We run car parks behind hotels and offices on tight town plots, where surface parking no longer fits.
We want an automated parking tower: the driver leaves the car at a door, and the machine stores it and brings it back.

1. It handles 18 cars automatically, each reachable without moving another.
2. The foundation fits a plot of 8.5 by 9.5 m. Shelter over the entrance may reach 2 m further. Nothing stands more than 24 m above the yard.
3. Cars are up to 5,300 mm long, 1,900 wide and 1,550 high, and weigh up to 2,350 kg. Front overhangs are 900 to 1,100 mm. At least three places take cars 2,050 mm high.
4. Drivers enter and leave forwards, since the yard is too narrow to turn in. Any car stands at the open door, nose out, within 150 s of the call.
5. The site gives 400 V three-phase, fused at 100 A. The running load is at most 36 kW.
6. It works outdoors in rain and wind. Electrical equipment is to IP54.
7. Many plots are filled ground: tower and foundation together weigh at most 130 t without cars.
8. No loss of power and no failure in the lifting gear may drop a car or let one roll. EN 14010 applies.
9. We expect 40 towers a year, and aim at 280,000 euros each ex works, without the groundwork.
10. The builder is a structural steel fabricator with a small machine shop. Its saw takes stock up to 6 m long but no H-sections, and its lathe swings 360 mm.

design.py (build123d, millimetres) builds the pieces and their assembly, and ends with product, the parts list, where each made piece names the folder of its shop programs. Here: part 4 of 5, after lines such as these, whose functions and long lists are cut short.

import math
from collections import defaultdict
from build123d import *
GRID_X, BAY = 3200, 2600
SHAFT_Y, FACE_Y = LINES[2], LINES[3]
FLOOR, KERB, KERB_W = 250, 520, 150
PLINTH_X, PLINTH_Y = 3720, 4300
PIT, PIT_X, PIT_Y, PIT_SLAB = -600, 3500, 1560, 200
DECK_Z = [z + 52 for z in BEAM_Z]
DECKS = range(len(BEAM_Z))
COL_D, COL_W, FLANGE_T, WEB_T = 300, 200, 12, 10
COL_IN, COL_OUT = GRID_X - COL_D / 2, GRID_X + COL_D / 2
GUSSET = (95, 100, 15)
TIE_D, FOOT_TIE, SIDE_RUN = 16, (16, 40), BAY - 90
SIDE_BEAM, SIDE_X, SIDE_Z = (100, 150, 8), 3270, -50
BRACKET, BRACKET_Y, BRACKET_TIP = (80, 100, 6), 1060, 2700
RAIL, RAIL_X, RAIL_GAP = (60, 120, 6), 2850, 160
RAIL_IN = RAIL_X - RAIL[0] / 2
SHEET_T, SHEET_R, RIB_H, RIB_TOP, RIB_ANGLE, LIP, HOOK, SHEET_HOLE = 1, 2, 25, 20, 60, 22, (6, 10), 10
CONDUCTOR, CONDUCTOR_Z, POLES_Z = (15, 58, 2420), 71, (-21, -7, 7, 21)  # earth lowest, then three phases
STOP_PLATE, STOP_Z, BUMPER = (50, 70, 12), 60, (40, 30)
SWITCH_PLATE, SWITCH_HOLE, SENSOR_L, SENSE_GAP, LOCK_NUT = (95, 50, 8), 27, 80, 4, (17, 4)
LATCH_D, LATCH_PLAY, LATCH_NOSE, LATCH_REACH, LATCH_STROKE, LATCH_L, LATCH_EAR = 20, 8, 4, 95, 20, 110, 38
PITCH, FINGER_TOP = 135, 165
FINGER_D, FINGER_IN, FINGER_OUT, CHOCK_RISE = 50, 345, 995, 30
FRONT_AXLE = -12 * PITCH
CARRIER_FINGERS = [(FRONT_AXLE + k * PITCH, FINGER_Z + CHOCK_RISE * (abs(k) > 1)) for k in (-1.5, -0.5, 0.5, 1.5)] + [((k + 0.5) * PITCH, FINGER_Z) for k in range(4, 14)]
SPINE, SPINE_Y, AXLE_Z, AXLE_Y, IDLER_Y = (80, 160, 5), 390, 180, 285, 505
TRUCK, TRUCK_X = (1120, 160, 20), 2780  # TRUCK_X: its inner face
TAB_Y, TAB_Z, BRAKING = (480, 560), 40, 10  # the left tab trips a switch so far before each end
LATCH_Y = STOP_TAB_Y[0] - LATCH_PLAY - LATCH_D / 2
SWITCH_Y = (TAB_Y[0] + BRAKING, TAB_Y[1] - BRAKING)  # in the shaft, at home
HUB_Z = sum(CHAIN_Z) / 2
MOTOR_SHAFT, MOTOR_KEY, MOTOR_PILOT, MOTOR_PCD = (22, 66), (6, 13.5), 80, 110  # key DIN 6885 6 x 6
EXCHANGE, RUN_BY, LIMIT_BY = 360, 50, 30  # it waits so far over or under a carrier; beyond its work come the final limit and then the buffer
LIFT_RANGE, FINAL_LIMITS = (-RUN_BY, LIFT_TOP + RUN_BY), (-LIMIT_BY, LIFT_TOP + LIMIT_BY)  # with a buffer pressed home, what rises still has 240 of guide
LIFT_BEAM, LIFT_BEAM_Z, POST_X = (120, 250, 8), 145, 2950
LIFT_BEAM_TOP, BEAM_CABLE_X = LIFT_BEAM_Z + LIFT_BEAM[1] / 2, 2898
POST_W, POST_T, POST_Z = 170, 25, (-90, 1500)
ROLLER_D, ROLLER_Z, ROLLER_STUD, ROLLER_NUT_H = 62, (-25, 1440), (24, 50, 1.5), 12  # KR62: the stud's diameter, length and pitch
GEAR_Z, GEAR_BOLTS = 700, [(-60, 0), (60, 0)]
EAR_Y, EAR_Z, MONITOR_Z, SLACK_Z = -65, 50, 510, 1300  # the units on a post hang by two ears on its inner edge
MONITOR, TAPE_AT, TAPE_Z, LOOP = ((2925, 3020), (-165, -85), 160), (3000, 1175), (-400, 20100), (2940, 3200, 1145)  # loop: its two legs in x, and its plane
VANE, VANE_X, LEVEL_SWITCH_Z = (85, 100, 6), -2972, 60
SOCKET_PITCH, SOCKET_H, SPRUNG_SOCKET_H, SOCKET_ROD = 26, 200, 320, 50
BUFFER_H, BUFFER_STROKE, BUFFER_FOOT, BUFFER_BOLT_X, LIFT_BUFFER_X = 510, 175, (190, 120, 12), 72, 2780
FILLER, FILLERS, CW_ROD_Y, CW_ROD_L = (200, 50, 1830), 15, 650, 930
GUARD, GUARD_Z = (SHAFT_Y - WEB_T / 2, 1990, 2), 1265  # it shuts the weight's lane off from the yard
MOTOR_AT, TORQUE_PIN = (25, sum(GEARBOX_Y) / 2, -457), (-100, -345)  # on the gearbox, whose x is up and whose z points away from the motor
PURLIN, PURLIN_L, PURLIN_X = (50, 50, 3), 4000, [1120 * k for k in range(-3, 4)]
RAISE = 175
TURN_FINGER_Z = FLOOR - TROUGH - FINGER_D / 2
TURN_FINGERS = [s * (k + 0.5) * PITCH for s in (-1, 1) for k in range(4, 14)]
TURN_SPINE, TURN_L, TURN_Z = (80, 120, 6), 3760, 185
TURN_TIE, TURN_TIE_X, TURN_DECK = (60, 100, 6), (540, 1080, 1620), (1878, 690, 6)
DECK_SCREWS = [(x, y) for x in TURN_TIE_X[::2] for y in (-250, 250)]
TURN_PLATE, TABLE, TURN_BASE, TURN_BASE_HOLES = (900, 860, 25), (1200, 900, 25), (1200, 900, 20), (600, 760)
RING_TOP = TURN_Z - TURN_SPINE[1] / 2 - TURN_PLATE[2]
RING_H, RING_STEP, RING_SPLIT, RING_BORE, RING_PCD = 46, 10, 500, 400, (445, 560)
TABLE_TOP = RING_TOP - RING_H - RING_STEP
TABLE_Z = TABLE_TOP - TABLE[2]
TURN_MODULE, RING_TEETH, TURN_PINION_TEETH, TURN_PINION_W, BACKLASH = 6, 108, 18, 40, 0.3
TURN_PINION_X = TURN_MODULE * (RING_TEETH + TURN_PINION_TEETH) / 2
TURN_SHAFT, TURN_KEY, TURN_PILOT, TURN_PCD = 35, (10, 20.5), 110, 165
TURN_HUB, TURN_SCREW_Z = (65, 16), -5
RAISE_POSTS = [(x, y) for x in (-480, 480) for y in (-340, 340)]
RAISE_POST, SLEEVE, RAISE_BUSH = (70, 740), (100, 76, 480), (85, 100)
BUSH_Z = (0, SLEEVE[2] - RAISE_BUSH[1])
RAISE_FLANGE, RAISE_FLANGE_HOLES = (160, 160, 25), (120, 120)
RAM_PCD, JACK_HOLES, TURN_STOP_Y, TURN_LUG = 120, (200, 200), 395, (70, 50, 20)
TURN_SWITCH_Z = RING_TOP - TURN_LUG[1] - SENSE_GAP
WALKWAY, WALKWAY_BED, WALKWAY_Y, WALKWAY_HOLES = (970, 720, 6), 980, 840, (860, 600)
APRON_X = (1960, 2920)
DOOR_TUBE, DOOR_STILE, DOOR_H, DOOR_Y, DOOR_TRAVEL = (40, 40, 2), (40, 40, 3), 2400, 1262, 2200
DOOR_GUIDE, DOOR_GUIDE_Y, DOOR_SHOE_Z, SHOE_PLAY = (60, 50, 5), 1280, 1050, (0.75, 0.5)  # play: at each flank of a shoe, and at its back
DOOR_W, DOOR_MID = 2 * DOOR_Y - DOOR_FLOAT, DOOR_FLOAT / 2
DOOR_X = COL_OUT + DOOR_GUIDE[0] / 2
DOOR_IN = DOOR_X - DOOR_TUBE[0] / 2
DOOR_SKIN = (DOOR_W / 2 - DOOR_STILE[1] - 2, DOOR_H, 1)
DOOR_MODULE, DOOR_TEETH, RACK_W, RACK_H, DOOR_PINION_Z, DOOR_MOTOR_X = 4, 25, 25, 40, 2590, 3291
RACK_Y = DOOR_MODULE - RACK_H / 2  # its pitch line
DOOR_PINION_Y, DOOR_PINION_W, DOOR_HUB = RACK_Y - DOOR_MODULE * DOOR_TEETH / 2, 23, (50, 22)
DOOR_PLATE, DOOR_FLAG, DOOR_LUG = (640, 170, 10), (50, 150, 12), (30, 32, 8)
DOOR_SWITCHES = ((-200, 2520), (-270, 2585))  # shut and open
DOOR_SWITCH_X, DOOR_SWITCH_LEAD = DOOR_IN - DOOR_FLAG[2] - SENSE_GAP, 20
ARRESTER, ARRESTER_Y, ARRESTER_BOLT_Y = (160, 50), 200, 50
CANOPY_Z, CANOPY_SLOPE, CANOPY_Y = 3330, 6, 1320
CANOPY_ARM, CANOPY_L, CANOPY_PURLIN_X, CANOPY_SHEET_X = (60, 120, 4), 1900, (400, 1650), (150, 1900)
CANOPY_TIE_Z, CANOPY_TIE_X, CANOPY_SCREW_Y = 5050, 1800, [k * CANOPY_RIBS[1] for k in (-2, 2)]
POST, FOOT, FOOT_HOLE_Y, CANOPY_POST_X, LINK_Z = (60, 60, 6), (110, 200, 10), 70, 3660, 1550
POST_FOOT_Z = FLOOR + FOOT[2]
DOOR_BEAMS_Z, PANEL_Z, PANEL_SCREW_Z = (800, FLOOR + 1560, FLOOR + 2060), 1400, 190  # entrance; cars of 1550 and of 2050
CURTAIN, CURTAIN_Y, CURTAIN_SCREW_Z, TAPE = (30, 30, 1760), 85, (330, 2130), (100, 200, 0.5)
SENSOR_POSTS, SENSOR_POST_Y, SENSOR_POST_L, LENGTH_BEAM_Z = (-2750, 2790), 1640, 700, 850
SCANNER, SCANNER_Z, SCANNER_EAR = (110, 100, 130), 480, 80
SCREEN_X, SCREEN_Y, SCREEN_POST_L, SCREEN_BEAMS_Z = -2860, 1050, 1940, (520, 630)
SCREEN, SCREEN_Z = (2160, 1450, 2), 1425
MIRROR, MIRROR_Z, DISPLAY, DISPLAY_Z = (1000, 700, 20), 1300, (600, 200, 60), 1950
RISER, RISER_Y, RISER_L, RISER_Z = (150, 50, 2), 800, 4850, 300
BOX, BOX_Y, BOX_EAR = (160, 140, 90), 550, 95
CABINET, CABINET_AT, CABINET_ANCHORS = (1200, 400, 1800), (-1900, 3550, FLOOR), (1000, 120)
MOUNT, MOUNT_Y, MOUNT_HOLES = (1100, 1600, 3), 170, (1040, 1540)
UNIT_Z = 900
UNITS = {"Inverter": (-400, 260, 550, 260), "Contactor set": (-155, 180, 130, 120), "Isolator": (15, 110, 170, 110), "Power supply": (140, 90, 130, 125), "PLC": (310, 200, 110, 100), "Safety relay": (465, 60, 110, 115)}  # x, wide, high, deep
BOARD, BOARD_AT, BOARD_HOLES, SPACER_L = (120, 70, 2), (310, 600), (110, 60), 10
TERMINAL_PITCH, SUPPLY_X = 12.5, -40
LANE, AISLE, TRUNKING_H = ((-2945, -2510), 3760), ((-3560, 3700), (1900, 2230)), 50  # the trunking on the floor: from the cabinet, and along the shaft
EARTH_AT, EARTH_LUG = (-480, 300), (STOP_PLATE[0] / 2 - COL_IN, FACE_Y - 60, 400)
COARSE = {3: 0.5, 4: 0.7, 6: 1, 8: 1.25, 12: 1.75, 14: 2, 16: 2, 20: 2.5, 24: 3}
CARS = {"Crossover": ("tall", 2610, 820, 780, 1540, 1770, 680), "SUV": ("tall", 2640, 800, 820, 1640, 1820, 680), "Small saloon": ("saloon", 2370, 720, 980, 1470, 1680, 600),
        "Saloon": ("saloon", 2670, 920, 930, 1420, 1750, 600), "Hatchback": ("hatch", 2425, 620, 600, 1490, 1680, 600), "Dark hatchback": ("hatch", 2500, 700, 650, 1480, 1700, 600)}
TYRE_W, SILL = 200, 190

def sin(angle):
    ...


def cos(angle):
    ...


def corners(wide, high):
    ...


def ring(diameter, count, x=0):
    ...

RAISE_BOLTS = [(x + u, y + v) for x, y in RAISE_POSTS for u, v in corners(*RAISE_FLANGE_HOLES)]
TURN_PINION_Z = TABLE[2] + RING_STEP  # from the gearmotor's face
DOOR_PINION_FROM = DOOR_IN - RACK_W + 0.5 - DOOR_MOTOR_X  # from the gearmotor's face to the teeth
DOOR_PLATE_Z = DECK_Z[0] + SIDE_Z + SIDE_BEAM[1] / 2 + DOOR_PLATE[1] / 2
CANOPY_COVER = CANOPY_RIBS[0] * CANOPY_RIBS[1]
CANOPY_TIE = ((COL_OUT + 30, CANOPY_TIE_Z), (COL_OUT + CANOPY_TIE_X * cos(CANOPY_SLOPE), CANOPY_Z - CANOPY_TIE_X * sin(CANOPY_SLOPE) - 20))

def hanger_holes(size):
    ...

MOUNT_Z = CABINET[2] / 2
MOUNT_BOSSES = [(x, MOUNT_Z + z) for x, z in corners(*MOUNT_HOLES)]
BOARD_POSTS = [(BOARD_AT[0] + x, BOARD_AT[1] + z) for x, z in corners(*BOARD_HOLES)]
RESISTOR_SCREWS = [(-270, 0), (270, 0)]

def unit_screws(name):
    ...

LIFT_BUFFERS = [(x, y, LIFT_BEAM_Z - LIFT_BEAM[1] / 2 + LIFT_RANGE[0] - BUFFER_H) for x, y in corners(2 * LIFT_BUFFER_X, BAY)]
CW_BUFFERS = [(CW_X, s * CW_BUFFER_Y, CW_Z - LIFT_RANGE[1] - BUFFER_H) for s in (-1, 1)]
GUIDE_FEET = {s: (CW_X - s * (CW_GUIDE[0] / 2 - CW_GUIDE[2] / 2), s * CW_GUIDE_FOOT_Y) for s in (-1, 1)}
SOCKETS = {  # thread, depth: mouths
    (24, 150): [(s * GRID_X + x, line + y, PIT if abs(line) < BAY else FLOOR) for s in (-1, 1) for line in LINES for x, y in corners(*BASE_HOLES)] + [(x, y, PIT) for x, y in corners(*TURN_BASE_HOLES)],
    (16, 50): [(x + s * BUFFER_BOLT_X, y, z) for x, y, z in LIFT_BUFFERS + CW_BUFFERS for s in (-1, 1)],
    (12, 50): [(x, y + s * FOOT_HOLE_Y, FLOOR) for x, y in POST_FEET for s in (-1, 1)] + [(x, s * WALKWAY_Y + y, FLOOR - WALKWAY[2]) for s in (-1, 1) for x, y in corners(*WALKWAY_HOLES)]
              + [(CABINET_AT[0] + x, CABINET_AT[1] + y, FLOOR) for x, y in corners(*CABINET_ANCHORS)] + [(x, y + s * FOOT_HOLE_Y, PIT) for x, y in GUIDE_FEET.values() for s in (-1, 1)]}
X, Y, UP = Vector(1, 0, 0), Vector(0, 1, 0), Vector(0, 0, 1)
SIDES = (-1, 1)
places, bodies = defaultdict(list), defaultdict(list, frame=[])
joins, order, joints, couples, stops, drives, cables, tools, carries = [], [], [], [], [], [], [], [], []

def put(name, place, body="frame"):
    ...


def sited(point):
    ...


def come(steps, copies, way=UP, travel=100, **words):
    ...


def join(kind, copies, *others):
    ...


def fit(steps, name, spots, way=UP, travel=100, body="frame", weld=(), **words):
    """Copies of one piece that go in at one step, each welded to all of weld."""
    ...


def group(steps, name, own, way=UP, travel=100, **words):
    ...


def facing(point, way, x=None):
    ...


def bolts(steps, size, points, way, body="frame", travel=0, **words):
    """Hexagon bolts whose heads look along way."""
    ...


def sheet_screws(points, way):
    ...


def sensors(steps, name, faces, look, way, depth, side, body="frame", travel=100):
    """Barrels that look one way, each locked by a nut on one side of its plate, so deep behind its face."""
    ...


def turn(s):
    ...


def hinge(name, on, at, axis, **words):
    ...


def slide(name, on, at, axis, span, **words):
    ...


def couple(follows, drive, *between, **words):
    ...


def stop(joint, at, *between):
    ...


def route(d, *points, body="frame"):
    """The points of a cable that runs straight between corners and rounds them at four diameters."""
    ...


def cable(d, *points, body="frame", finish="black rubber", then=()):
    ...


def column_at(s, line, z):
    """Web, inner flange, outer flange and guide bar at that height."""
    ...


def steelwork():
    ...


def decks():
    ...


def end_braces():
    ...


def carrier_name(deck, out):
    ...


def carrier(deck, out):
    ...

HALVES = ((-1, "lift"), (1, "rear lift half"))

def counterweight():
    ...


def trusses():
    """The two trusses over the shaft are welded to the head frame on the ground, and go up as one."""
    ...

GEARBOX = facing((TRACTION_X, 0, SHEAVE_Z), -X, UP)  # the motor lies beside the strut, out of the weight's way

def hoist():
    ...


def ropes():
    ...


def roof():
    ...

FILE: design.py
def turntable():
    steps, floor = [], PIT + TURN_BASE[2]
    base = fit(steps, "Turntable base", [(0, 0, floor - TURN_BASE[2] / 2)])
    sleeves = fit(steps, "Raise sleeve", [(x, y, floor) for x, y in RAISE_POSTS], weld=base)
    for z, way in zip(BUSH_Z, (-UP, UP)):
        bushes = fit(steps, "Raise bush", [(x, y, floor + z) for x, y in RAISE_POSTS], way, 160)
        joins.extend([a, b, "press"] for a, b in zip(bushes, sleeves))
    jack = come(steps, [put("Screw jack", (0, 0, floor)), put("Screw jack ram", (0, 0, floor), "turntable raise")])
    bolts(steps, "M16x35", [(x, y, floor + 20) for x, y in corners(*JACK_HOLES)], UP)
    group(order, "turntable base", steps, UP, 900)
    bolts(order, "M24x160", [(x, y, floor) for x, y in corners(*TURN_BASE_HOLES)], UP)

    name, steps, motor = "turntable raise", [], Vector(TURN_PINION_X, 0, TABLE_Z)
    table, stop_x, stop_z = fit(steps, "Raise table", [(0, 0, TABLE_Z + TABLE[2] / 2)], body=name), TURN_LUG[2] / 2 + BUMPER[1], TABLE_TOP + STOP_PLATE[0] / 2
    fit(steps, "Stop plate", [facing((stop_x + STOP_PLATE[2] / 2, s * TURN_STOP_Y, stop_z), Y, UP) for s in SIDES], body=name, weld=table)
    ends = fit(steps, "Bumper", [facing((stop_x, s * TURN_STOP_Y, stop_z), -X) for s in SIDES], -X, 30, name)
    for x, y in RAISE_POSTS:
        upright = fit(own := [], "Raise post", [(x, y, TABLE_Z - RAISE_POST[1] / 2)], body=name)
        fit(own, "Raise flange", [(x, y, TABLE_Z - RAISE_FLANGE[2] / 2)], body=name, weld=upright)
        group(steps, f"raise post {x} {y}", own, -UP)
    bolts(steps, "M16x45", [(x, y, TABLE_TOP) for x, y in RAISE_BOLTS], UP, name)
    drive = come(steps, [put("Turn gearmotor", motor, name), put("Turn gearmotor shaft", motor, "turn pinion")], -UP)
    bolts(steps, "M12x45", [(x, y, TABLE_TOP) for x, y in ring(TURN_PCD, 4, TURN_PINION_X)], UP, name)
    _, teeth = come(steps, [put("Slewing ring", (0, 0, TABLE_TOP), name), put("Slewing gear", (0, 0, TABLE_TOP), "turntable")])
    bolts(steps, "M16x45", [(x, y, TABLE_Z) for x, y in ring(RING_PCD[0], 8)], -UP, name)
    pinion = fit(steps, "Turn pinion", [motor + UP * TURN_PINION_Z], body="turn pinion")
    fit(steps, "Set screw", [facing(motor + Vector(TURN_KEY[1] + 12, 0, TURN_PINION_Z + TURN_SCREW_Z), X)], X, 100, "turn pinion")
    sensors(steps, "Proximity switch", [(0, s * TURN_STOP_Y, TURN_SWITCH_Z) for s in SIDES], UP, UP, TURN_SWITCH_Z - TABLE_Z, -UP, name)
    group(order, name, steps, UP, 1000)
    bolts(order, "M12x45", [(x, y, TABLE_TOP) for x, y in ring(RAM_PCD, 4)], UP, name)
    slide(name, "frame", (0, 0, TABLE_Z), UP, (0, RAISE))
    stop(name, 0, *jack)
    stop(name, RAISE, *jack)
    drives.append({"joint": name, "by": jack, "rated": 50000, "peak": 62000, "speed": 12, "brake": True})

    name, steps = "turntable", []
    under = fit(steps, "Turn plate", [(0, 0, RING_TOP + TURN_PLATE[2] / 2)], body=name)
    lug = fit(steps, "Turn lug", [(0, TURN_STOP_Y, RING_TOP - TURN_LUG[1] / 2)], -UP, body=name, weld=under)  # at 0 and at 180 it meets a bumper and covers a switch
    spines = fit(steps, "Turn spine", [(0, s * SPINE_Y, TURN_Z) for s in SIDES], body=name, weld=under)
    top = TURN_Z + TURN_SPINE[1] / 2 - 2 * TURN_SPINE[2]
    fit(steps, "Turn tie", [(s * x, 0, top - TURN_TIE[1] / 2) for s in SIDES for x in TURN_TIE_X], UP, 150, name, spines)
    for s, spine in zip(SIDES, spines):
        fit(steps, "Finger", [(x, s * (FINGER_IN + FINGER_OUT) / 2, TURN_FINGER_Z) for x in TURN_FINGERS], Y * s, 100, name, [spine])
    group(order, name, steps, UP, 500)
    bolts(order, "M16x45", [(x, y, RING_TOP + TURN_PLATE[2]) for x, y in ring(RING_PCD[1], 8)], UP, name)
    fit(order, "Turn deck", [turn(s) * Pos(TURN_L / 4, 0, top + TURN_DECK[2] / 2) for s in SIDES], body=name)
    bolts(order, "M6x12", [(s * x, y, top + TURN_DECK[2]) for s in SIDES for x, y in DECK_SCREWS], UP, name)
    hinge(name, "turntable raise", (0, 0, TABLE_TOP + RING_H / 2), UP, range=[0, 180], after={"turntable raise": RAISE})
    for angle, bumper in zip((180, 0), ends):
        stop(name, angle, *lug, bumper)
    hinge("turn pinion", "turntable raise", motor, UP)
    couple("turn pinion", name, *pinion, teeth, ratio=-RING_TEETH / TURN_PINION_TEETH)
    drives.append({"joint": name, "by": drive, "rated": 2900, "peak": 5800, "speed": 24, "brake": True})
    fit(order, "Walkway", [(0, s * WALKWAY_Y, FLOOR - WALKWAY[2] / 2) for s in SIDES])
    bolts(order, "M12x45", [(x, s * WALKWAY_Y + y, FLOOR) for s in SIDES for x, y in corners(*WALKWAY_HOLES)], UP)


def door():
    name, steps, middle = "door", [], FLOOR + DOOR_H / 2
    face, front = Vector(DOOR_MOTOR_X, DOOR_PINION_Y, DOOR_PINION_Z), DOOR_MOTOR_X + DOOR_PLATE[2]
    shaft = facing(face, X, Y)
    fit(order, "Door motor plate", [(face.X + DOOR_PLATE[2] / 2, 0, DOOR_PLATE_Z)], weld=frames[1, 0, 0][0])
    drive = come(order, [put("Door gearmotor", facing(face, X, UP)), put("Door gearmotor shaft", shaft, "door pinion")], path=[[-70, 0, 0], [0, 0, 250]])
    bolts(order, "M8x20", [face + Vector(DOOR_PLATE[2], y, z) for y, z in ring(MOTOR_PCD, 4)], X)
    pinion, = fit(order, "Door pinion", [shaft * Pos(0, 0, DOOR_PINION_FROM)], X, 60, "door pinion")
    fit(order, "Set screw", [shaft * facing((MOTOR_KEY[1] + 12, 0, DOOR_PINION_FROM - DOOR_HUB[1] / 2), X)], Y, 60, "door pinion")
    fit(order, "Fall arrester", [(front, ARRESTER_Y, face.Z)], X)
    bolts(order, "M8x20", [(face.X, ARRESTER_Y + s * ARRESTER_BOLT_Y, face.Z) for s in SIDES], -X)
    for kind, spot in zip(("Safety switch", "Proximity switch"), DOOR_SWITCHES):
        sensors(order, kind, [(DOOR_SWITCH_X, *spot)], X, X, DOOR_SWITCH_X - front, X)
    stiles = fit(steps, "Door stile", [Pos(DOOR_X, DOOR_MID + s * (DOOR_W - DOOR_STILE[1]) / 2, middle) * turn(s) for s in SIDES], body=name)
    rails = fit(steps, "Door rail", [(DOOR_X, DOOR_MID, middle + k * (DOOR_H - DOOR_TUBE[1]) / 2) for k in (-1, 0, 1)], X, body=name, weld=stiles)
    mullions = [fit(steps, "Door mullion", [(DOOR_X, 0, middle + s * (DOOR_H - DOOR_TUBE[1]) / 4)], X, body=name, weld=(rails[1], rails[1 + s]))[0] for s in SIDES]
    skins = fit(steps, "Door skin", [(DOOR_X + (DOOR_TUBE[0] + DOOR_SKIN[2]) / 2, DOOR_MID + s * (DOOR_SKIN[0] / 2 + 0.5), middle) for s in SIDES], X, body=name, weld=rails + mullions)  # stitch welds
    for s, skin in zip(SIDES, skins):  # the shut door returns the beams from the far wall
        join("glue", fit(steps, "Reflective tape", [(DOOR_X + (DOOR_TUBE[0] - TAPE[2]) / 2, s * SCREEN_Y, sum(SCREEN_BEAMS_Z) / 2)], -X, body=name), skin)
    rack, = fit(steps, "Door rack", [(DOOR_IN - RACK_W / 2, RACK_Y, face.Z)], -X, body=name, weld=rails + mullions)  # backed and stitched all along
    for (y, z), s, rail in zip(DOOR_SWITCHES, (1, -1), rails[::-2]):
        fit(steps, "Door flag", [(DOOR_IN - DOOR_FLAG[2] / 2, y, z + s * (DOOR_FLAG[1] / 2 - DOOR_SWITCH_LEAD) - DOOR_TRAVEL * (s < 0))], -X, body=name, weld=[rail])
    eye = Vector(DOOR_IN - DOOR_LUG[0] / 2, ARRESTER_Y + ARRESTER[0] / 2, FLOOR + DOOR_TUBE[1] / 2)
    fit(steps, "Door lug", [eye], -X, body=name, weld=rails[:1])
    cables.append({"d": 4, "finish": "steel", "through": [["frame", sited((eye.X, eye.Y, face.Z)), [0, 0, -1]], [name, sited(eye + UP * DOOR_LUG[1] / 2), [0, 0, -1]]]})
    group(order, name, steps, X, 200)
    # Each guide lies flat on its column, free to slide sideways, and is set to the leaf by spacers before it is welded: the rear one first, with the rack in mesh.
    guides = [fit(order, "Door guide", [Pos(DOOR_X, s * DOOR_GUIDE_Y, middle + DOOR_TRAVEL / 2) * turn(-s)], Y * s, 48, weld=[column_at(1, s * SHAFT_Y, middle)[2]]) for s in SIDES]
    for s in SIDES:  # the shoes slide down the guides once those are welded
        for e in SIDES:
            spot = Vector(DOOR_X, DOOR_MID + s * DOOR_W / 2, middle + e * DOOR_SHOE_Z)
            fit(order, "Door shoe", [Pos(spot) * turn(s)], UP, FLOOR + DOOR_H + DOOR_TRAVEL + 100 - spot.Z, name)
            fit(order, "Cap screw M6x12", [facing(spot + Y * s * 6, Y * s)], Y * s, 40, name)
    caps = [fit(order, "Door stop", [(DOOR_X, s * (DOOR_GUIDE_Y - DOOR_GUIDE[1] / 2), FLOOR + DOOR_H + DOOR_TRAVEL + 4)], weld=guide)[0] for s, guide in zip(SIDES, guides)]
    slide(name, "frame", (DOOR_X, 0, middle), UP, (0, DOOR_TRAVEL))
    hinge("door pinion", "frame", face, X)
    couple("door pinion", name, pinion, rack, ratio=math.degrees(2 / (DOOR_MODULE * DOOR_TEETH)))
    stop(name, 0, rails[0], "Plinth-1")
    stop(name, DOOR_TRAVEL, stiles[0], caps[0])
    drives.append({"joint": name, "by": drive, "rated": 1200, "peak": 2400, "speed": 300, "brake": True})


def post(steps, name, x, y, capped_at=None):
    foot = fit(steps, "Post foot", [(x, y, FLOOR + FOOT[2] / 2)])
    upright = fit(steps, name, [(x, y, POST_FOOT_Z)], weld=foot)
    if capped_at:
        join("press", fit(steps, "Post cap", [(x, y, POST_FOOT_Z + capped_at)]), *upright)
    return upright


def anchor(name, steps, *feet, **words):
    group(order, name, steps, **words)
    for x, y in feet:
        bolts(order, "M12x45", [(x, y + s * FOOT_HOLE_Y, POST_FOOT_Z) for s in SIDES], UP, travel=80)


def entry():
    steps, back = [], SCREEN_X - POST[0] / 2
    uprights = [post(steps, "Screen post", SCREEN_X, s * SCREEN_Y, SCREEN_POST_L)[0] for s in SIDES]
    fit(steps, "Screen", [(back - SCREEN[2] / 2, 0, SCREEN_Z)], -X, weld=uprights)
    anchor("screen", steps, *[(SCREEN_X, s * SCREEN_Y) for s in SIDES])
    for name, size, z in (("Mirror", MIRROR, MIRROR_Z), ("Display", DISPLAY, DISPLAY_Z)):
        fit(order, name, [(back, 0, z)], X)
        bolts(order, "M6x12", [(back - SCREEN[2], y, z) for y, _ in hanger_holes(size)], -X)
    sensors(order, "Light sensor", [(SCREEN_X + SENSOR_L / 2, y, z) for y, z in LONG_BEAMS], X, X, (SENSOR_L - POST[0]) / 2, X)
    for s, bar in zip(SIDES, ("Curtain mirror", "Light curtain")):
        fit(order, bar, [(COL_OUT - FLANGE_T, s * (SHAFT_Y - CURTAIN_Y), 0)], Y * -s, 400)
        bolts(order, "M6x12", [(COL_OUT - FLANGE_T - 3, s * (SHAFT_Y - CURTAIN_Y), z) for z in CURTAIN_SCREW_Z], -X, path=[[-30, 0, 0], [0, -s * 400, 0]])
        for x in SENSOR_POSTS:
            post(steps := [], "Sensor post", x, s * SENSOR_POST_Y, SENSOR_POST_L)
            anchor(f"sensor post {x} {s}", steps, (x, s * SENSOR_POST_Y), path=[[0, 0, 400], [0, s * PLINTH_Y, 0]])
        back = Vector(SENSOR_POSTS[0] + POST[0] / 2, s * SENSOR_POST_Y, SCANNER_Z)
        fit(order, "Area scanner", [back], X)
        bolts(order, "M6x12", [back + Vector(4, 0, e * SCANNER_EAR) for e in SIDES], X, path=[[200, 0, 0], [0, 0, 300], [0, s * PLINTH_Y, 0]])


def canopy():
    slope, up = Pos(COL_OUT, 0, CANOPY_Z) * Rot(0, CANOPY_SLOPE, 0), Vector(sin(CANOPY_SLOPE), 0, cos(CANOPY_SLOPE))
    ((x0, z0), (x1, z1)), arms = CANOPY_TIE, []
    for s in SIDES:
        y, flange = s * CANOPY_Y, column_at(1, s * SHAFT_Y, CANOPY_Z)[2]
        upright = post(steps := [], "Canopy post", CANOPY_POST_X, y)
        anchor(f"canopy post {s}", steps, (CANOPY_POST_X, y))
        fit(order, "Canopy link", [(COL_OUT, y, LINK_Z)], Y * s, weld=[flange, *upright])
        arms += fit(order, "Canopy arm", [slope * facing((CANOPY_L, y, 0), -X, -UP)], Y * s, weld=[flange, *upright])
        lug = fit(order, "Gusset", [(COL_OUT + GUSSET[0] / 2, y + s * (CANOPY_ARM[0] - GUSSET[2]) / 2, CANOPY_TIE_Z)], X, weld=[flange])
        fit(order, "Canopy tie", [Pos((x0 + x1) / 2, y + s * (CANOPY_ARM[0] + TIE_D) / 2, (z0 + z1) / 2) * Rot(0, math.degrees(math.atan2(z0 - z1, x1 - x0)), 0)], Y * s, weld=lug + arms[-1:])
    deck = CANOPY_ARM[1] / 2 + PURLIN[1]
    fit(order, "Canopy purlin", [slope * Pos(x, 0, deck - PURLIN[1] / 2) for x in CANOPY_PURLIN_X], up, 30, weld=arms)
    for k in (1, 0, -1):
        fit(order, "Canopy sheet", [slope * Pos(0, k * CANOPY_COVER, deck)], up)
    sheet_screws([(slope * Pos(x, k * CANOPY_COVER + y, deck + SHEET_T)).position for x in CANOPY_PURLIN_X for k in (-1, 0, 1) for y in CANOPY_SCREW_Y], up)
    fit(order, "Operator panel", [(CANOPY_POST_X, CANOPY_Y - POST[0] / 2, PANEL_Z)], -Y)
    bolts(order, "M6x12", [(CANOPY_POST_X, CANOPY_Y - POST[0] / 2 - 4, PANEL_Z + s * PANEL_SCREW_Z) for s in SIDES], -Y)
    sensors(order, "Light sensor", [(x, y - SENSOR_L / 2, z) for x, y, z in CROSS_BEAMS], -Y, -Y, (SENSOR_L - POST[0]) / 2, -Y)
    fit(order, "Reflector", [facing((x, POST[0] / 2 - y, z), Y) for x, y, z in CROSS_BEAMS], Y)


CROSS_BEAMS = [(CANOPY_POST_X, CANOPY_Y, z) for z in DOOR_BEAMS_Z] + [(x, SENSOR_POST_Y, LENGTH_BEAM_Z) for x in SENSOR_POSTS]  # entrance, two for height, two for length
LONG_BEAMS = [(s * SCREEN_Y, z) for z in SCREEN_BEAMS_Z for s in SIDES][:3]  # two for width, one for motion
LEVEL_Y, RISER_X = -SHAFT_Y + COL_W / 2 + 40, -SIDE_X - SIDE_BEAM[0] / 2
END_SWITCHES_Z = [FLOOR - FINGER_TOP + LEVEL_SWITCH_Z + rise for rise in (FINAL_LIMITS[0] - VANE[1] / 2, 0, FINAL_LIMITS[1] + VANE[1] / 2)]  # final limit, entry level, final limit


def riser():
    last = []
    for s in SIDES:
        last = fit(order, "Weight guard", [(-SIDE_X, s * GUARD[0] / 2, GUARD_Z)], weld=[column_at(-1, s * SHAFT_Y, GUARD_Z)[0], *last], path=[[-30, 0, 0], [0, -s * 110, 0], [-200, 0, 0]])
    last = []
    for k in range(4):
        foot = RISER_Z + k * RISER_L
        beams = [frames[-1, 0, n][0][0] for n in DECKS if foot < DECK_Z[n] < foot + RISER_L]
        last = fit(order, "Riser tray", [Pos(RISER_X, RISER_Y, foot + RISER_L / 2) * Rot(0, 0, 90)], -X, weld=beams + last)
    for z in [DECK_Z[k] + LEVEL_SWITCH_Z for k in DECKS] + END_SWITCHES_Z:
        fit(order, "Switch plate", [facing((SWITCH_PLATE[2] / 2 - COL_IN, LEVEL_Y - SWITCH_HOLE, z), X, Y)], Y, 300, weld=[column_at(-1, -SHAFT_Y, z)[1]])
    for s in SIDES:
        cable(2, *[(TAPE_AT[0], s * TAPE_AT[1], z) for z in TAPE_Z], finish="steel")


def electrics():
    fit(order, "Stop plate", [EARTH_LUG], X, weld=[column_at(-1, FACE_Y, EARTH_LUG[2])[1]])  # here as the steelwork's earthing lug
    fit(order, "Frame earth bolt", [facing(Vector(EARTH_LUG) - Y * STOP_PLATE[2] / 2, -Y)], -Y, 30)
    x = VANE_X - VANE[2] / 2 - SENSE_GAP
    for name, heights in (("Proximity switch", [DECK_Z[k] + LEVEL_SWITCH_Z for k in DECKS] + END_SWITCHES_Z[1:2]), ("Safety switch", END_SWITCHES_Z[::2])):
        sensors(order, name, [(x, LEVEL_Y, z) for z in heights], X, -X, COL_IN + x, -X)
    boxes = [Vector(RISER_X, BOX_Y, DECK_Z[k] + SIDE_Z) for k in DECKS]
    fit(order, "Junction box", boxes, -X)
    bolts(order, "M6x12", [p + Vector(-4, s * BOX_EAR) for p in boxes for s in SIDES], -X)
    here, steps = Vector(CABINET_AT), []
    face = here + Y * MOUNT_Y
    fit(order, "Cabinet", [here])
    bolts(order, "M12x45", [here + Vector(x, y, 5) for x, y in corners(*CABINET_ANCHORS)], UP)
    fit(steps, "Mounting plate", [face + Vector(0, MOUNT[2] / 2, MOUNT_Z)])
    for name in UNITS:
        fit(steps, name, [face], -Y)
    bolts(steps, "M6x12", [face + Vector(x, -3, z) for name in UNITS for x, z in unit_screws(name)], -Y)
    fit(steps, "Panel earth bolt", [facing(face + Vector(EARTH_AT[0], 0, EARTH_AT[1]), -Y)], -Y, 20)
    fit(steps, "Board spacer", [facing(face + Vector(x, 0, z), -Y) for x, z in BOARD_POSTS], -Y, 20)
    fit(steps, "Sensor board", [facing(face + Vector(BOARD_AT[0], -SPACER_L, BOARD_AT[1]), -Y, X)], -Y, 20)
    fit(steps, "Screw M3x6", [facing(face + Vector(x, -SPACER_L - BOARD[2], z), -Y) for x, z in BOARD_POSTS], -Y, 20)
    group(order, "control panel", steps, -Y, 500)
    bolts(order, "M8x20", [face + Vector(x, 0, z) for x, z in MOUNT_BOSSES], -Y)
    fit(order, "Braking resistor", [here + UP * CABINET[2]])
    bolts(order, "M6x12", [here + Vector(x, y, CABINET[2] + 3) for x, y in RESISTOR_SCREWS], UP)
    fit(order, "Cabinet door", [here], -Y)
    for name, path in (("Floor trunking", [[0, 0, 60], [2 * PLINTH_X, 0, 0]]), ("Branch trunking", [[0, 0, 290], [0, BAY, 0]])):
        join("rests", fit(order, name, [(0, 0, FLOOR)], path=path), "Plinth-1")


PARKED = [("Crossover", None, -1), ("SUV", 1, -1), ("Dark hatchback", 2, 1), ("Small saloon", 3, -1), ("Saloon", 4, -1), ("Hatchback", 5, -1)]
GROUND_CAR, DRIVE_OFF = (-1225, -BAY - 30), 4000


def parked(name, deck, out):
    """On a carrier the front tyres sink between two fingers, and the rear ones rest on the finger nearest to their axle."""
    _, wheelbase, _, _, _, wide, tyre = CARS[name]
    body, steps, size = name.lower(), [], "Large" if tyre > 650 else "Small"
    x, y = GROUND_CAR if deck is None else (FRONT_AXLE, out * BAY)
    rest = lambda axle: max(z + math.sqrt(max((tyre + FINGER_D) ** 2 / 4 - (axle - u) ** 2, 0)) for u, z in CARRIER_FINGERS)
    hub = lambda axle: FLOOR + tyre / 2 if deck is None else DECK_Z[deck] + rest(axle)
    on, way, far = ("frame", X, DRIVE_OFF) if deck is None else (carrier_name(deck, out), UP, EXCHANGE if name == "SUV" else 60)
    slide(body, on, (x, y, hub(x)), way, (0, far), loose=True)
    road = Vector(x, y, hub(x) - tyre / 2)
    come(steps, [put(name, road, body), put(f"{name} glazing", road, body)])
    for s in SIDES:
        hubs = [facing((axle, y + s * (wide / 2 - TYRE_W - 10), hub(axle)), Y * s) for axle in (x, x + wheelbase)]
        come(steps, [put(f"{size} {part}", place, body) for place in hubs for part in ("tyre", "rim")], Y * s, 250)
    if deck is None:
        group(order, name.lower(), steps, path=[[0, 0, 50], [7000, 0, 0]])
    else:  # by way of the shaft and the open door
        group(order, name.lower(), steps, path=[[0, 0, 112], [0, -out * BAY, 0], [0, 0, FLOOR + 60 - road.Z - 112], [8000, 0, 0]], aside={copy: [0, 0, 175 * math.pi * DOOR_MODULE] for copy in bodies["door"]})

def wiring():
    """Ties, clips and glands are left out"""
    cx, cy, cz = CABINET_AT
    laid, terminals = [], iter(range(8))

    def from_cabinet(d, unit, first, *points, finish="black rubber", then=()):
        """Down from a unit's terminals, out through the cabinet's side, and side by side under the trunking, to a first point in plan."""
        n, aside, low = len(laid), sum(laid) + d / 2, FLOOR + 5 + d / 2
        laid.append(d + 1)
        x, z = (BOARD_AT[0] + TERMINAL_PITCH * (next(terminals) - 3.5), cz + BOARD_AT[1] - BOARD[1] / 2) if unit == "board" else (UNITS[unit][0] + 8 * (n % 5) - 16, cz + UNIT_Z)
        y, lane, aisle = cy + MOUNT_Y - 30 - 16 * (n % 4), LANE[0][1] - 70 - aside, AISLE[1][1] - 15 - aside
        start = [(cx + x, cy + MOUNT_Y - 16, z + rise) for rise in (2, -40)] + [(cx + x, y, z - 140)] if unit == "board" else [(cx + x, y, z)]
        plan = [(lane, y), (lane, aisle), (first[0], aisle), first] if abs(first[0] - lane) > 10 * d else [(first[0], y), first]
        cable(d, *start, *[(*p, low) for p in [(cx + x, y), *plan]], *points, finish=finish, then=then)

    # Supply, and the wiring of the panel
    under = lambda name, shift=0, y=60: Vector(cx + UNITS[name][0] + shift, cy + MOUNT_Y - y, cz + UNIT_Z)
    start = under("Isolator", 0, 80)
    cable(26, start, start - UP * 690, (-3000, start.Y, start.Z - 690), (-3000, 2900, start.Z - 690), (-3000, 2900, FLOOR))
    for k, (a, b, d) in enumerate((("Isolator", "Inverter", 20), ("Isolator", "Contactor set", 16), ("Contactor set", "Power supply", 8), ("Power supply", "PLC", 6), ("PLC", "Safety relay", 6), ("Safety relay", "Contactor set", 6), ("PLC", "Inverter", 6), ("Safety relay", "Inverter", 6))):
        p, q = under(a, 25, 15 + 8 * k), under(b, -20, 15 + 8 * k)
        cable(d, p, p - UP * (100 + 12 * k), q - UP * (100 + 12 * k), q, finish="grey plastic")
    board = Vector(cx + BOARD_AT[0], cy + MOUNT_Y - 18, cz + BOARD_AT[1] + BOARD[1] / 2)
    cable(8, board, board + UP * (UNIT_Z - BOARD_AT[1] - BOARD[1] / 2), finish="grey plastic")
    cable(6, board + X * SUPPLY_X, board + Vector(SUPPLY_X, 0, 60), under("Power supply", 0, 18) - UP * 205, under("Power supply", 0, 18), finish="grey plastic")
    top = Vector(cx + UNITS["Inverter"][0], cy, cz + UNIT_Z + UNITS["Inverter"][2])
    cable(12, top, (top.X, cy, cz + CABINET[2] + 120), (cx - 250, cy, cz + CABINET[2] + 120))

    # Earth: from the supply's terminal to the panel, and from there to the cabinet's door and the steelwork
    stud, lug, bonding = Vector(cx + EARTH_AT[0], cy + MOUNT_Y - 4, cz + EARTH_AT[1]), Vector(EARTH_LUG) - Y * 10, "#a8c020 plastic"
    start = under("Isolator", -35, 4)
    cable(10, start, (start.X, start.Y, stud.Z), stud, finish=bonding)
    cable(6, stud, stud - Y * 200, (stud.X, cy - CABINET[1] / 2 - 18, stud.Z + 60), finish=bonding)
    cable(10, stud, stud + Vector(0, -60, -100), (stud.X, cy + 100, FLOOR + 60), (-2800, cy + 100, FLOOR + 60), (-2900, lug.Y, lug.Z), lug, finish=bonding)

    # Up the riser to the hoist
    outside, tray, (flange, y, z) = -COL_OUT - 70, RISER_X - 25, (GEARBOX * Pos(*MOTOR_AT)).position
    rise = lambda y, n, x=tray: [(outside - 25 * n, y), (outside - 25 * n, y, 800), (x, y, 1100)]
    for d, unit, lane, n, along, aside, finish in ((28, "Inverter", 850, 0, 300, 290, "black rubber"), (10, "Contactor set", 820, 1, 630, 117, "black rubber"), (9, "Inverter", 740, 4, 725, 29, "green plastic")):
        low = z - 15 * n - 15 * bool(n)
        from_cabinet(d, unit, *rise(lane, n), (tray, lane, low), (flange + along, lane, low), *[(flange + along, y + 250, z)] * bool(n), (flange + along, y + aside, z), finish=finish)

    # Power bus and field bus from box to box, and each deck's own cables
    box_x, decks = RISER_X - BOX[2] / 2, [DECK_Z[k] + SIDE_Z for k in DECKS]
    for d, unit, y, lane, n, finish in ((16, "Contactor set", BOX_Y + 55, 795, 2, "black rubber"), (10, "PLC", BOX_Y + 30, 770, 3, "violet plastic")):
        into = lambda z: [(tray, lane, z - 620), (outside, lane - 40, z - 480), (box_x - 25, y, z - 330), (box_x - 25, y, z - BOX[1] / 2)]
        from_cabinet(d, unit, *rise(lane, n), *into(decks[0]), finish=finish)
        for a, b in zip(decks, decks[1:]):
            cable(d, (box_x - 25, y, a + BOX[1] / 2), (box_x - 25, y, a + 200), (outside, lane - 40, a + 350), (tray, lane, a + 490), *into(b), finish=finish)
    switch_x, (spot, home), feed_x = -TRUCK_X - TRUCK[2] / 2, SWITCH_Y, CONDUCTOR[0] - 5 - RAIL_IN
    for k in DECKS:
        z, x = DECK_Z[k], RISER_X - 75
        leave = lambda n, low: [(x, BOX_Y - 65 + 11 * n, z + SIDE_Z - BOX[1] / 2), (x, BOX_Y - 65 + 11 * n, z - low)]
        for n, y in enumerate((-1650, BRACKET_Y + 90, 1650)):
            low = 180 + 12 * n
            cable(10, *leave(n, low), (x, y, z - low), (feed_x, y, z - low), (feed_x, y, z + CONDUCTOR_Z - CONDUCTOR[1] / 2))
        for n, out in enumerate(SIDES):
            low, tail = 150 + 7 * n, z + TAB_Z - SENSE_GAP - SENSOR_L
            cable(5, *leave(3 + n, low), (x, out * (BAY + home), z - low), (switch_x, out * (BAY + home), z - low), (switch_x, out * (BAY + home), tail), finish="grey plastic")
            low += 14
            cable(5, *leave(5 + n, low), (x, out * BRACKET_Y, z - low), (switch_x, out * BRACKET_Y, z - low), (switch_x, out * spot, z - low), (switch_x, out * spot, tail), finish="grey plastic")
        for n, out in enumerate(SIDES):  # along the tray beam to the latch
            low, y, back = 220 + 7 * n, out * (BAY - BRACKET_Y - 60), RAIL_X + RAIL[0] / 2 + LATCH_L
            cable(6, *leave(7 + n, low), (x, y, z - low), (-2900, y, z - low), (-2600, y, z - 4), (2600, y, z - 4), (2650, y, z - 130), (back + 60, y, z - 130), (back + 60, y + out * 200, z - 130),
                  (back + 60, y + out * 500, z + RAIL[1] / 2), (back + 60, out * (BAY + LATCH_Y), z + RAIL[1] / 2), (back, out * (BAY + LATCH_Y), z + RAIL[1] / 2), finish="grey plastic")
    tail = VANE_X - VANE[2] / 2 - SENSE_GAP - SENSOR_L
    for box in decks:
        y, z = BOX_Y - 40, box - SIDE_Z + LEVEL_SWITCH_Z
        cable(5, (box_x, y, box + BOX[1] / 2), (box_x, y, z), (box_x, LEVEL_Y, z), (tail, LEVEL_Y, z), finish="grey plastic")
    safe = "orange plastic"
    for n, (z, unit, finish) in enumerate(zip(END_SWITCHES_Z, ("Safety relay", "PLC"), (safe, "grey plastic"))):
        x = outside - 120 - 8 * n
        from_cabinet(5, unit, (x, 1350), (x + 60, 1200, FLOOR + 8), (x + 60, LEVEL_Y, FLOOR + 8), (x + 60, LEVEL_Y, z), (tail, LEVEL_Y, z), finish=finish)
    over, x, z = tray - 16, outside - 20, END_SWITCHES_Z[2]
    from_cabinet(5, "Safety relay", *rise(745, 3.5, over), (over, 745, z), (x, 745, z), (x, LEVEL_Y, z), (tail, LEVEL_Y, z), finish=safe)

    # A flat travelling cable hangs from deck 5 to each half-comb's monitor, which is wired to both slack-rope switches and on to both safety gears
    near, far, plane = LOOP
    for n, (out, half) in enumerate(HALVES):
        lane, y, z, loop_y, foot = 762 + 20 * n, out * (BAY - BRACKET_Y - 75), DECK_Z[4], out * plane, MONITOR_Z - MONITOR[2] / 2
        loop = [[half, sited((u, loop_y, foot - drop)), way] for u, drop, way in ((far, 100, [0, 0, -1]), ((near + far) / 2, 100 + (far - near) / 2, [-1, 0, 0]), (near, 100, [0, 0, 1]), (near, 0, [0, 0, 1]))]
        from_cabinet(6, "Safety relay", *rise(lane, 1.5 + n, over), (over, lane, z - 260 - 10 * n), (x, lane, z - 260 - 10 * n), (x, y, z - 260 - 10 * n), (-2900, y, z - 260), (-2600, y, z - 4), (2600, y, z - 4),
                     (2650, y, z - 160), (-x, y, z - 160), (-x, loop_y, z - 160), (far, loop_y, z - 160), (far, loop_y, z - 400), finish=safe, then=loop)
        wire = lambda *points: cable(6, *[(u, out * (SHAFT_Y + v), w) for u, v, w in points], body=half, finish=safe)
        up, floor, end = POST_X - 16, LIFT_BEAM_TOP - LIFT_BEAM[1] + 14, SLACK_Z - 35
        wire((up, -100, foot + MONITOR[2]), (up, -100, 1100), (up, EAR_Y, 1200), (up, EAR_Y, end))
        wire((MONITOR[0][0], -110, MONITOR_Z), (BEAM_CABLE_X, -110, MONITOR_Z), (BEAM_CABLE_X, 0, MONITOR_Z), (BEAM_CABLE_X, 0, floor), (-BEAM_CABLE_X, 0, floor), (-BEAM_CABLE_X, 0, 400),
             (-BEAM_CABLE_X, -78, 480), (-up, -78, 600), (-up, -78, end))
        for s in SIDES:
            wire((s * up, EAR_Y - 20, SLACK_Z), (s * up, -112, SLACK_Z), (s * 2990, -112, SLACK_Z), (s * 2990, -112, GEAR_Z), (s * 2990, -75, GEAR_Z))

    # Under the lift beam into the pit: the jack and its limit switches, the turntable's motor, its inverter and encoder, and its two switches
    edge, bed = SHAFT_Y + 88, PIT + 10
    pit = lambda x, y: [(x, edge + 330), (x, edge + 150, FLOOR + 50), (x, edge, FLOOR + 50), (x, edge, bed), (x, y, bed)]
    from_cabinet(12, "Contactor set", *pit(-1250, 0), (-700, 0, bed), (-700, 0, PIT + 130), (-520, 0, PIT + 130))
    from_cabinet(6, "PLC", *pit(-1230, 200), (-700, 200, bed), (-700, 200, PIT + 320), (0, 200, PIT + 320), (0, 100, PIT + 320), finish="grey plastic")
    for d, unit, x, y, finish in ((12, "Contactor set", 1250, 20, "black rubber"), (8, "PLC", 1280, -20, "violet plastic")):
        end = Vector(TURN_PINION_X + 142.5, y, TABLE_Z - 420)
        from_cabinet(d, unit, *pit(x, y + 400), (800, y + 400, bed), (800, y + 200, bed + 80), finish=finish, then=route(d, end + X * 60, end, body="turntable raise"))
    for x, y in ((-1280, TURN_STOP_Y), (-1300, -TURN_STOP_Y)):
        loop = route(5, (-560, y, TABLE_Z - 90), (0, y, TABLE_Z - 90), (0, y, TURN_SWITCH_Z - SENSOR_L), body="turntable raise")
        from_cabinet(5, "PLC", *pit(x, y + 200), (-1000, y + 200, bed), (-1000, y, bed + 80), finish="grey plastic", then=loop)

    # The door's motor and switches, and the light curtain
    up_door = lambda x, y, z: [(x, 1520), (x, 1520, PIT + 100), (x, y, PIT + 100), (3335, y, PIT + 100), (3335, y, z)]
    from_cabinet(10, "Contactor set", *up_door(3425, 1140, 2800), (3260, 1000, 2800), (3260, DOOR_PINION_Y, 2800), (3050, DOOR_PINION_Y, 2800), (3050, DOOR_PINION_Y, DOOR_PINION_Z + 115))
    for n, ((y, z), unit, finish) in enumerate(zip(DOOR_SWITCHES, ("Safety relay", "PLC"), (safe, "grey plastic"))):
        x, top = 3200 - 10 * n, 2760 - 10 * n
        from_cabinet(5, unit, *up_door(3455 + 10 * n, 1125 - 10 * n, top), (x, 950, top), (x, y, top), (x, y, z), (DOOR_SWITCH_X - SENSOR_L, y, z), finish=finish)
    x, y, foot = COL_OUT - FLANGE_T - CURTAIN[0] + 8, SHAFT_Y - CURTAIN_Y, (sum(CURTAIN_SCREW_Z) - CURTAIN[2]) / 2
    from_cabinet(6, "Safety relay", (3440, 1520), (3440, 1520, PIT + 130), (3440, 1160, PIT + 130), (x, 1160, PIT + 130), (x, 1160, 0), (x, y, 200), (x, y, foot), finish=safe)

    # The entry's sensors, display and operator panel
    for n, (x, y, z) in enumerate(CROSS_BEAMS):
        lane, behind = x - 8 * n * (x == CANOPY_POST_X), y + 130 + 8 * n
        from_cabinet(5, "board", (lane, behind), (x, behind, z), (x, y + SENSOR_L / 2, z), finish="yellow plastic")
    x, y = CANOPY_POST_X - 62, CANOPY_Y - POST[0] / 2 - 45
    from_cabinet(10, "Safety relay", (x, y), (x, y, PANEL_Z - 165), finish=safe)
    trench = -APRON_X[1] - 6
    across = lambda n: [(trench, 1500 + 8 * n), (trench, 1500 + 8 * n, -330 - 7 * n)]
    for n, (y, z) in enumerate(LONG_BEAMS):
        from_cabinet(5, "board", *across(n), (trench, y, -330 - 7 * n), (trench, y, z), (SCREEN_X - SENSOR_L / 2, y, z), finish="yellow plastic")
    front = SCREEN_X - POST[0] / 2 + 20
    from_cabinet(6, "PLC", *across(4), (trench, 990, -358), (trench, 990, 450), (front, 990, 600), (front, 990, DISPLAY_Z), (front, DISPLAY[0] / 2, DISPLAY_Z), finish="grey plastic")
    x, y, foot = SENSOR_POSTS[0] + POST[0] / 2 + SCANNER[0] / 2, SENSOR_POST_Y, SCANNER_Z - SCANNER[2] / 2
    from_cabinet(6, "Safety relay", (x, y), (x, y, foot), finish=safe)
    from_cabinet(6, "Safety relay", *across(5), (trench, -1500, -365), (trench, -1500, FLOOR + 40), (x - 100, -1500, FLOOR + 8), (x, -1500, FLOOR + 8), (x, -y, FLOOR + 8), (x, -y, foot), finish=safe)


column, frames, gussets, deck_gussets, bumper_spots, bumpers, top_beams, rafters = ({} for _ in range(8))
heads, nuts = defaultdict(list), defaultdict(list)
pit_buffers, guide_feet = [], []


def erect():
    fit(order, "Plinth", [(0, 0, 0)])
    pit_buffers.extend(fit(order, "Pit buffer", LIFT_BUFFERS + CW_BUFFERS))
    bolts(order, "M16x45", [(x, y, z + BUFFER_FOOT[2]) for x, y, z in SOCKETS[16, 50]], UP)
    guide_feet.extend(fit(order, "Post foot", [(x, y, PIT + FOOT[2] / 2) for x, y in GUIDE_FEET.values()]))
    bolts(order, "M12x45", [(x, y + s * FOOT_HOLE_Y, PIT + FOOT[2]) for x, y in GUIDE_FEET.values() for s in SIDES], UP)
    for stage in (turntable, steelwork, riser, entry, electrics, counterweight, decks):
        stage()
    for deck in DECKS:
        for out in SIDES:
            carrier(deck, out)
    for stage in (end_braces, trusses, hoist, ropes, roof, door, canopy, wiring):
        stage()
    for name, deck, out in PARKED:
        parked(name, deck, out)


# ======== What each piece is made of, or bought as
S235, WHITE, RED, YELLOW, ZINC, BLUE = "mild steel S235", "#dfdfd8 paint", "#b3202a paint", "#e0b020 paint", "zinc steel", "#2f5a8c paint"
pieces = {}


def made(material, finish, names, **words):
    pieces.update({name: {"folder": name.lower().replace(" ", "_"), "material": material, "finish": finish, **words} for name in names.split(", ")})


def bought(what, finish, grams, material="steel", threads=None, **words):
    """grams: the parts of one unit, with their masses."""
    for name, mass in grams.items():
        pieces[name] = {"bought": what, "finish": finish, "material": material, "grams": mass, **({"threads": threads[name]} if name in (threads or {}) else {}), **words}


def thread(d, start, way, length, male=False, pitch=None):
    return {"male": male, "d": d, "pitch": pitch or COARSE[d], "from": list(start), "to": list(Vector(start) + way * length)}


def shank(d, length, pitch=None):
    return [thread(d, (0, 0, 0), -UP, length, True, pitch)]


def tapped(d, spots, z, way, length):
    return [thread(d, (x, y, z), way, length) for x, y in spots]


made(S235, WHITE, "Corner web, Shaft web, Lower web, Upper web, Top web, Corner flange, Shaft flange, Lower flange, Upper flange, Top flange, Shaft guide bar, Lower guide bar, Upper guide bar")
made(S235, WHITE, "Base plate, Cap plate, Truss foot, Web cover, Web backing, Flange cover, Stiffener, Fin plate, Gusset, Deck gusset, Weight guide")
made(S235, WHITE, "Short brace rod, Foot brace rod, Low brace rod, Middle brace rod, Head brace rod, Foot side tie, Low side rod, Middle side rod, Head side rod, Deck rod")
made(S235, WHITE, "Side beam, Riser side beam, Side plate, Rail bracket, Stop plate, Switch plate, Tape anchor, Riser tray, Deck beam, Tray beam")
made(S235, WHITE, "Spine, Cross tie, Bush tie, Motor plate, Truck plate, Tailed truck plate")
made("structural steel S355", WHITE, "Finger, Rail, Feed rail")
made("structural steel S355", RED, "Lift finger")
made(S235, RED, "Lift beam, Finger rib, Lift post, Post rib, Rib cap, Vane, Weight foot, Weight head, Weight side, Hitch plate, Filler")
made(S235, WHITE, "Top beam, Low roof post, High roof post, Middle roof post, Roof post rib, Rafter, Cross beam, Strut, Stay, Diverter block, Diverter floor, Diverter lid, Torque arm")
made(S235, WHITE, "Nut cheek, Head cheek, Front hoist cheek, Rear hoist cheek, Rope keeper, Long rope keeper, Purlin, Gutter, Outlet gutter, Gutter end, Spigot")
made("galvanised steel DX51D", ZINC, "Mounting plate")
made("ductile iron", "cast iron", "Rope sheave, Deflector sheave")
made("alloy steel 42CrMo4", "blackened steel", "Sheave pin, Deflector pin, Hoist shaft")
made("alloy steel 42CrMo4", WHITE, "Line shaft")
made("steel C45", "blackened steel", "Drive wheel, Turn pinion, Door pinion, Traction sheave")
made("structural steel S355", "blackened steel", "Raise post, Raise flange")
made(S235, "blackened steel", "Sheave spacer, Deflector spacer, Bearing spacer, Hoist sleeve, End plate")
made("PVC", "#d8d8d4 plastic", "Downpipe")
made("phosphor bronze", "bronze", "Raise bush")
made(S235, "dark grey paint", "Turntable base, Raise sleeve, Raise table, Turn plate, Turn lug, Turn spine, Turn tie, Turn deck, Walkway, Weight guard")
made(S235, WHITE, "Door guide, Door stop, Door stile, Door rail, Door mullion, Door skin, Door flag, Door lug, Door motor plate")
made(S235, WHITE, "Canopy arm, Canopy post, Canopy link, Canopy purlin, Canopy tie, Post foot, Sensor post, Screen post, Screen")
made("FR4", "green plastic", "Sensor board")
for name, way, thick, spots in (("Switch plate", UP, SWITCH_PLATE[2], [(SWITCH_HOLE, 0, 0)]), ("Raise table", UP, TABLE[2], [(0, s * TURN_STOP_Y, 0) for s in SIDES]),
                                ("Door motor plate", X, DOOR_PLATE[2], [(0, y, z - DOOR_PLATE_Z) for y, z in DOOR_SWITCHES]), ("Screen post", X, POST[0], [(0, 0, z - POST_FOOT_Z) for z in SCREEN_BEAMS_Z]),
                                ("Canopy post", Y, POST[0], [(0, 0, z - POST_FOOT_Z) for z in DOOR_BEAMS_Z]), ("Sensor post", Y, POST[0], [(0, 0, LENGTH_BEAM_Z - POST_FOOT_Z)])):
    pieces[name]["threads"] = [thread(12, Vector(spot) - way * thick / 2, way, thick, pitch=1) for spot in spots]  # M12 x 1, for the sensors

# Screws, studs, nuts and cross pins on the carriers, lift, hoist, turntable and door are set with locking compound.
pieces.update({"Bolt " + size: {"bought": "ISO4017 " + size} for size in "M6x12 M8x20 M8x25 M12x25 M12x45 M14x30 M16x25 M16x35 M16x45 M20x40 M20x45 M20x60 M24x45 M24x160".split()})
pieces.update({"Nut M20": {"bought": "ISO4032 M20"}, "Nut M24": {"bought": "ISO4032 M24"}, "Washer M24": {"bought": "ISO7089 M24"}, "Cap screw M6x12": {"bought": "ISO4762 M6x12"}, "Screw M3x6": {"bought": "ISO4762 M3x6"},
               "Set screw": {"bought": "ISO4026 M6x12"}, "Cross pin": {"bought": "ISO2338 8x55"}, "Panel earth bolt": {"bought": "ISO4017 M6x12"}, "Frame earth bolt": {"bought": "ISO4017 M12x20"}})
bought("hexagon screw M6 x 14 with bonded EPDM sealing washer 16", ZINC, {"Sheet screw": 8}, threads={"Sheet screw": shank(6, 12)})
bought("solenoid bolt 20, stroke 20, spring to lock, with position contact, 24 V 30 W, IP65", ZINC, {"Home latch": 1300, "Latch bolt": 360})
bought("safety light curtain 1760, 24 V 5 W, IP65, active bar", YELLOW, {"Light curtain": 1900}, "aluminium")
bought("mirror bar 1760 for the curtain", YELLOW, {"Curtain mirror": 1400}, "aluminium")
bought("self-adhesive reflective tape 100 x 200", "white plastic", {"Reflective tape": 12}, "acrylic")
bought("reinforced concrete foundation C30/37 with cast-in sockets", "#3c4c6c paint", {"Plinth": 65e6}, "concrete", {"Plinth": [thread(d, p, -UP, depth) for (d, depth), mouths in SOCKETS.items() for p in mouths]})
bought("turnbuckle DIN 1480 M20 with weld-on ends", WHITE, {"Turnbuckle": 1550})
bought("profiled sheet 25/218 x 1, galvanised, cut to length and punched", ZINC, {"Tray panel": 23500}, "galvanised steel DX51D")
bought("profiled roofing sheet 25/125 x 1, galvanised, cut to length and punched", ZINC, {"Roof sheet": 67000}, "galvanised steel DX51D")
bought("profiled roofing sheet 25/125 x 1, galvanised, short, punched", ZINC, {"Canopy sheet": 15000}, "galvanised steel DX51D")
bought("threaded rod DIN 976 M20 x 930", ZINC, {"Tie rod": 1900}, threads={"Tie rod": shank(20, CW_ROD_L)})
bought("conductor rail, 4 poles, 500 V 40 A, finger-safe, with two transfer funnels", "#c8b030 plastic", {"Conductor rail": 3400}, "PVC")
bought("double current collector, 4 poles, 500 V 16 A, shoes sprung by 8", "black plastic", {"Collector": 450}, "PA6")
bought("rubber buffer 40 x 30, M12 stud", "black rubber", {"Bumper": 65}, "rubber", {"Bumper": shank(12, STOP_PLATE[2])})
bought("oil buffer for lifts, stroke 175, 1.6 m/s, 300 to 2000 kg", YELLOW, {"Pit buffer": 11e3})
bought("inductive proximity switch M12 x 1, 24 V PNP, 8 mm, IP67", "nickel", {"Proximity switch": 45}, "brass", {"Proximity switch": shank(12, SENSOR_L, 1)})
bought("fail-safe inductive switch M12 x 1, 24 V, two channels, PL d, IP67", "nickel", {"Safety switch": 45}, "brass", {"Safety switch": shank(12, SENSOR_L, 1)})
bought("sensor lock nut M12 x 1", "nickel", {"Lock nut": 4}, "brass", {"Lock nut": [thread(12, (0, 0, 0), UP, LOCK_NUT[1], pitch=1)]})
bought("safety laser scanner, 24 V 6 W, 9 m, two fields, PL d, outdoor, IP67", YELLOW, {"Area scanner": 1150}, "aluminium")
bought("retro-reflective photoelectric sensor M12 x 1, 24 V PNP, IP67", "nickel", {"Light sensor": 45}, "brass", {"Light sensor": shank(12, SENSOR_L, 1)})
bought("reflector 50, M12 x 1 stud", "red plastic", {"Reflector": 20}, "acrylic", {"Reflector": shank(12, 20, 1)})
bought("field-bus deck station IP65, 8 inputs and 2 outputs 24 V, three reversing motor starters 400 V 2 A", "light grey plastic", {"Junction box": 1700}, "PC")
bought("flanged stud wheel 120, M20, sealed ball bearings", "blackened steel", {"Idler stud": 850, "Idle wheel": 4600}, threads={"Idler stud": shank(20, 20)})
bought("double-flanged stud wheel 120, M20, sealed ball bearings", "blackened steel", {"Guide stud": 1200, "Guide wheel": 7300}, threads={"Guide stud": shank(20, 20)})
bought("stud track roller KR62, 62 x 29, stud 24 h7 with M24 x 1.5, sealed", "steel", {"Roller stud": 370, "Guide roller": 440},
       threads={"Roller stud": [thread(24, (0, 0, -POST_T), -UP, ROLLER_STUD[1] - POST_T, True, ROLLER_STUD[2])]})
bought("thin nut ISO 8675 M24 x 1.5", ZINC, {"Roller nut": 60}, threads={"Roller nut": [thread(24, (0, 0, 0), UP, ROLLER_NUT_H, pitch=ROLLER_STUD[2])]})
bought("flange bearing unit UCFL206 with concentric clamp collar", "dark grey paint", {"Shaft bearing": 680, "Shaft bearing ring": 270})
bought("flange bearing unit UCF216", "dark grey paint", {"Hoist bearing": 5400, "Hoist bearing ring": 2000})
bought("double-row ball bearing 3208-2RS", "steel", {"Sheave bearing": 370, "Sheave bearing ring": 250})
bought("solid flanged bush 30 x 38 x 16, bronze with graphite plugs", "bronze", {"Shaft bush": 75}, "phosphor bronze")
bought("helical geared motor with brake, 400 V 200 W, 70:1, 20 rpm, IP55", BLUE, {"Slide gearmotor": 10500, "Slide gearmotor shaft": 800}, threads={"Slide gearmotor": tapped(8, ring(MOTOR_PCD, 4), 0, -UP, 20)})
bought("helical geared motor with brake, 400 V 400 W, 25:1, 57 rpm, IP55", BLUE, {"Door gearmotor": 11500, "Door gearmotor shaft": 800}, threads={"Door gearmotor": tapped(8, ring(MOTOR_PCD, 4), 0, -UP, 20)})
bought("helical geared motor with brake, absolute encoder and built-on field-bus inverter, 400 V 1500 W, 58:1, 24 rpm, IP55", BLUE, {"Turn gearmotor": 40000, "Turn gearmotor shaft": 2200}, threads={"Turn gearmotor": tapped(12, ring(TURN_PCD, 4), 0, -UP, 30)})
bought("double sprocket 08B, 19 teeth, bore 22 with keyway", "blackened steel", {"Motor sprocket": 600}, threads={"Motor sprocket": [thread(6, (25, 0, HUB_Z), -X, 11)]})
bought("sprocket 08B, 19 teeth, with keyless clamp bush 30", "blackened steel", {"Shaft sprocket": 450})
bought("roller chain 08B-1, 64 links", "blackened steel", {"Chain": 560})
bought("progressive safety gear 15 kN, held open by a magnet 24 V 15 W, with trip contact and sprung guide lining", YELLOW, {"Safety gear": 9500}, threads={"Safety gear": [thread(16, (0, y, z), X, 30) for y, z in GEAR_BOLTS]})
bought("rope wedge socket for 8 mm, M12 rod with lock nut", ZINC, {"Rope socket": 450}, threads={"Rope socket": shank(12, SOCKET_ROD)})
bought("rope wedge socket for 8 mm with equalising spring, M12 rod with lock nut", ZINC, {"Sprung rope socket": 800}, threads={"Sprung rope socket": shank(12, SOCKET_ROD)})
bought("slack-rope safety switch with roller bail, positive-break, 24 V, IP67", YELLOW, {"Slack-rope switch": 350}, "aluminium")
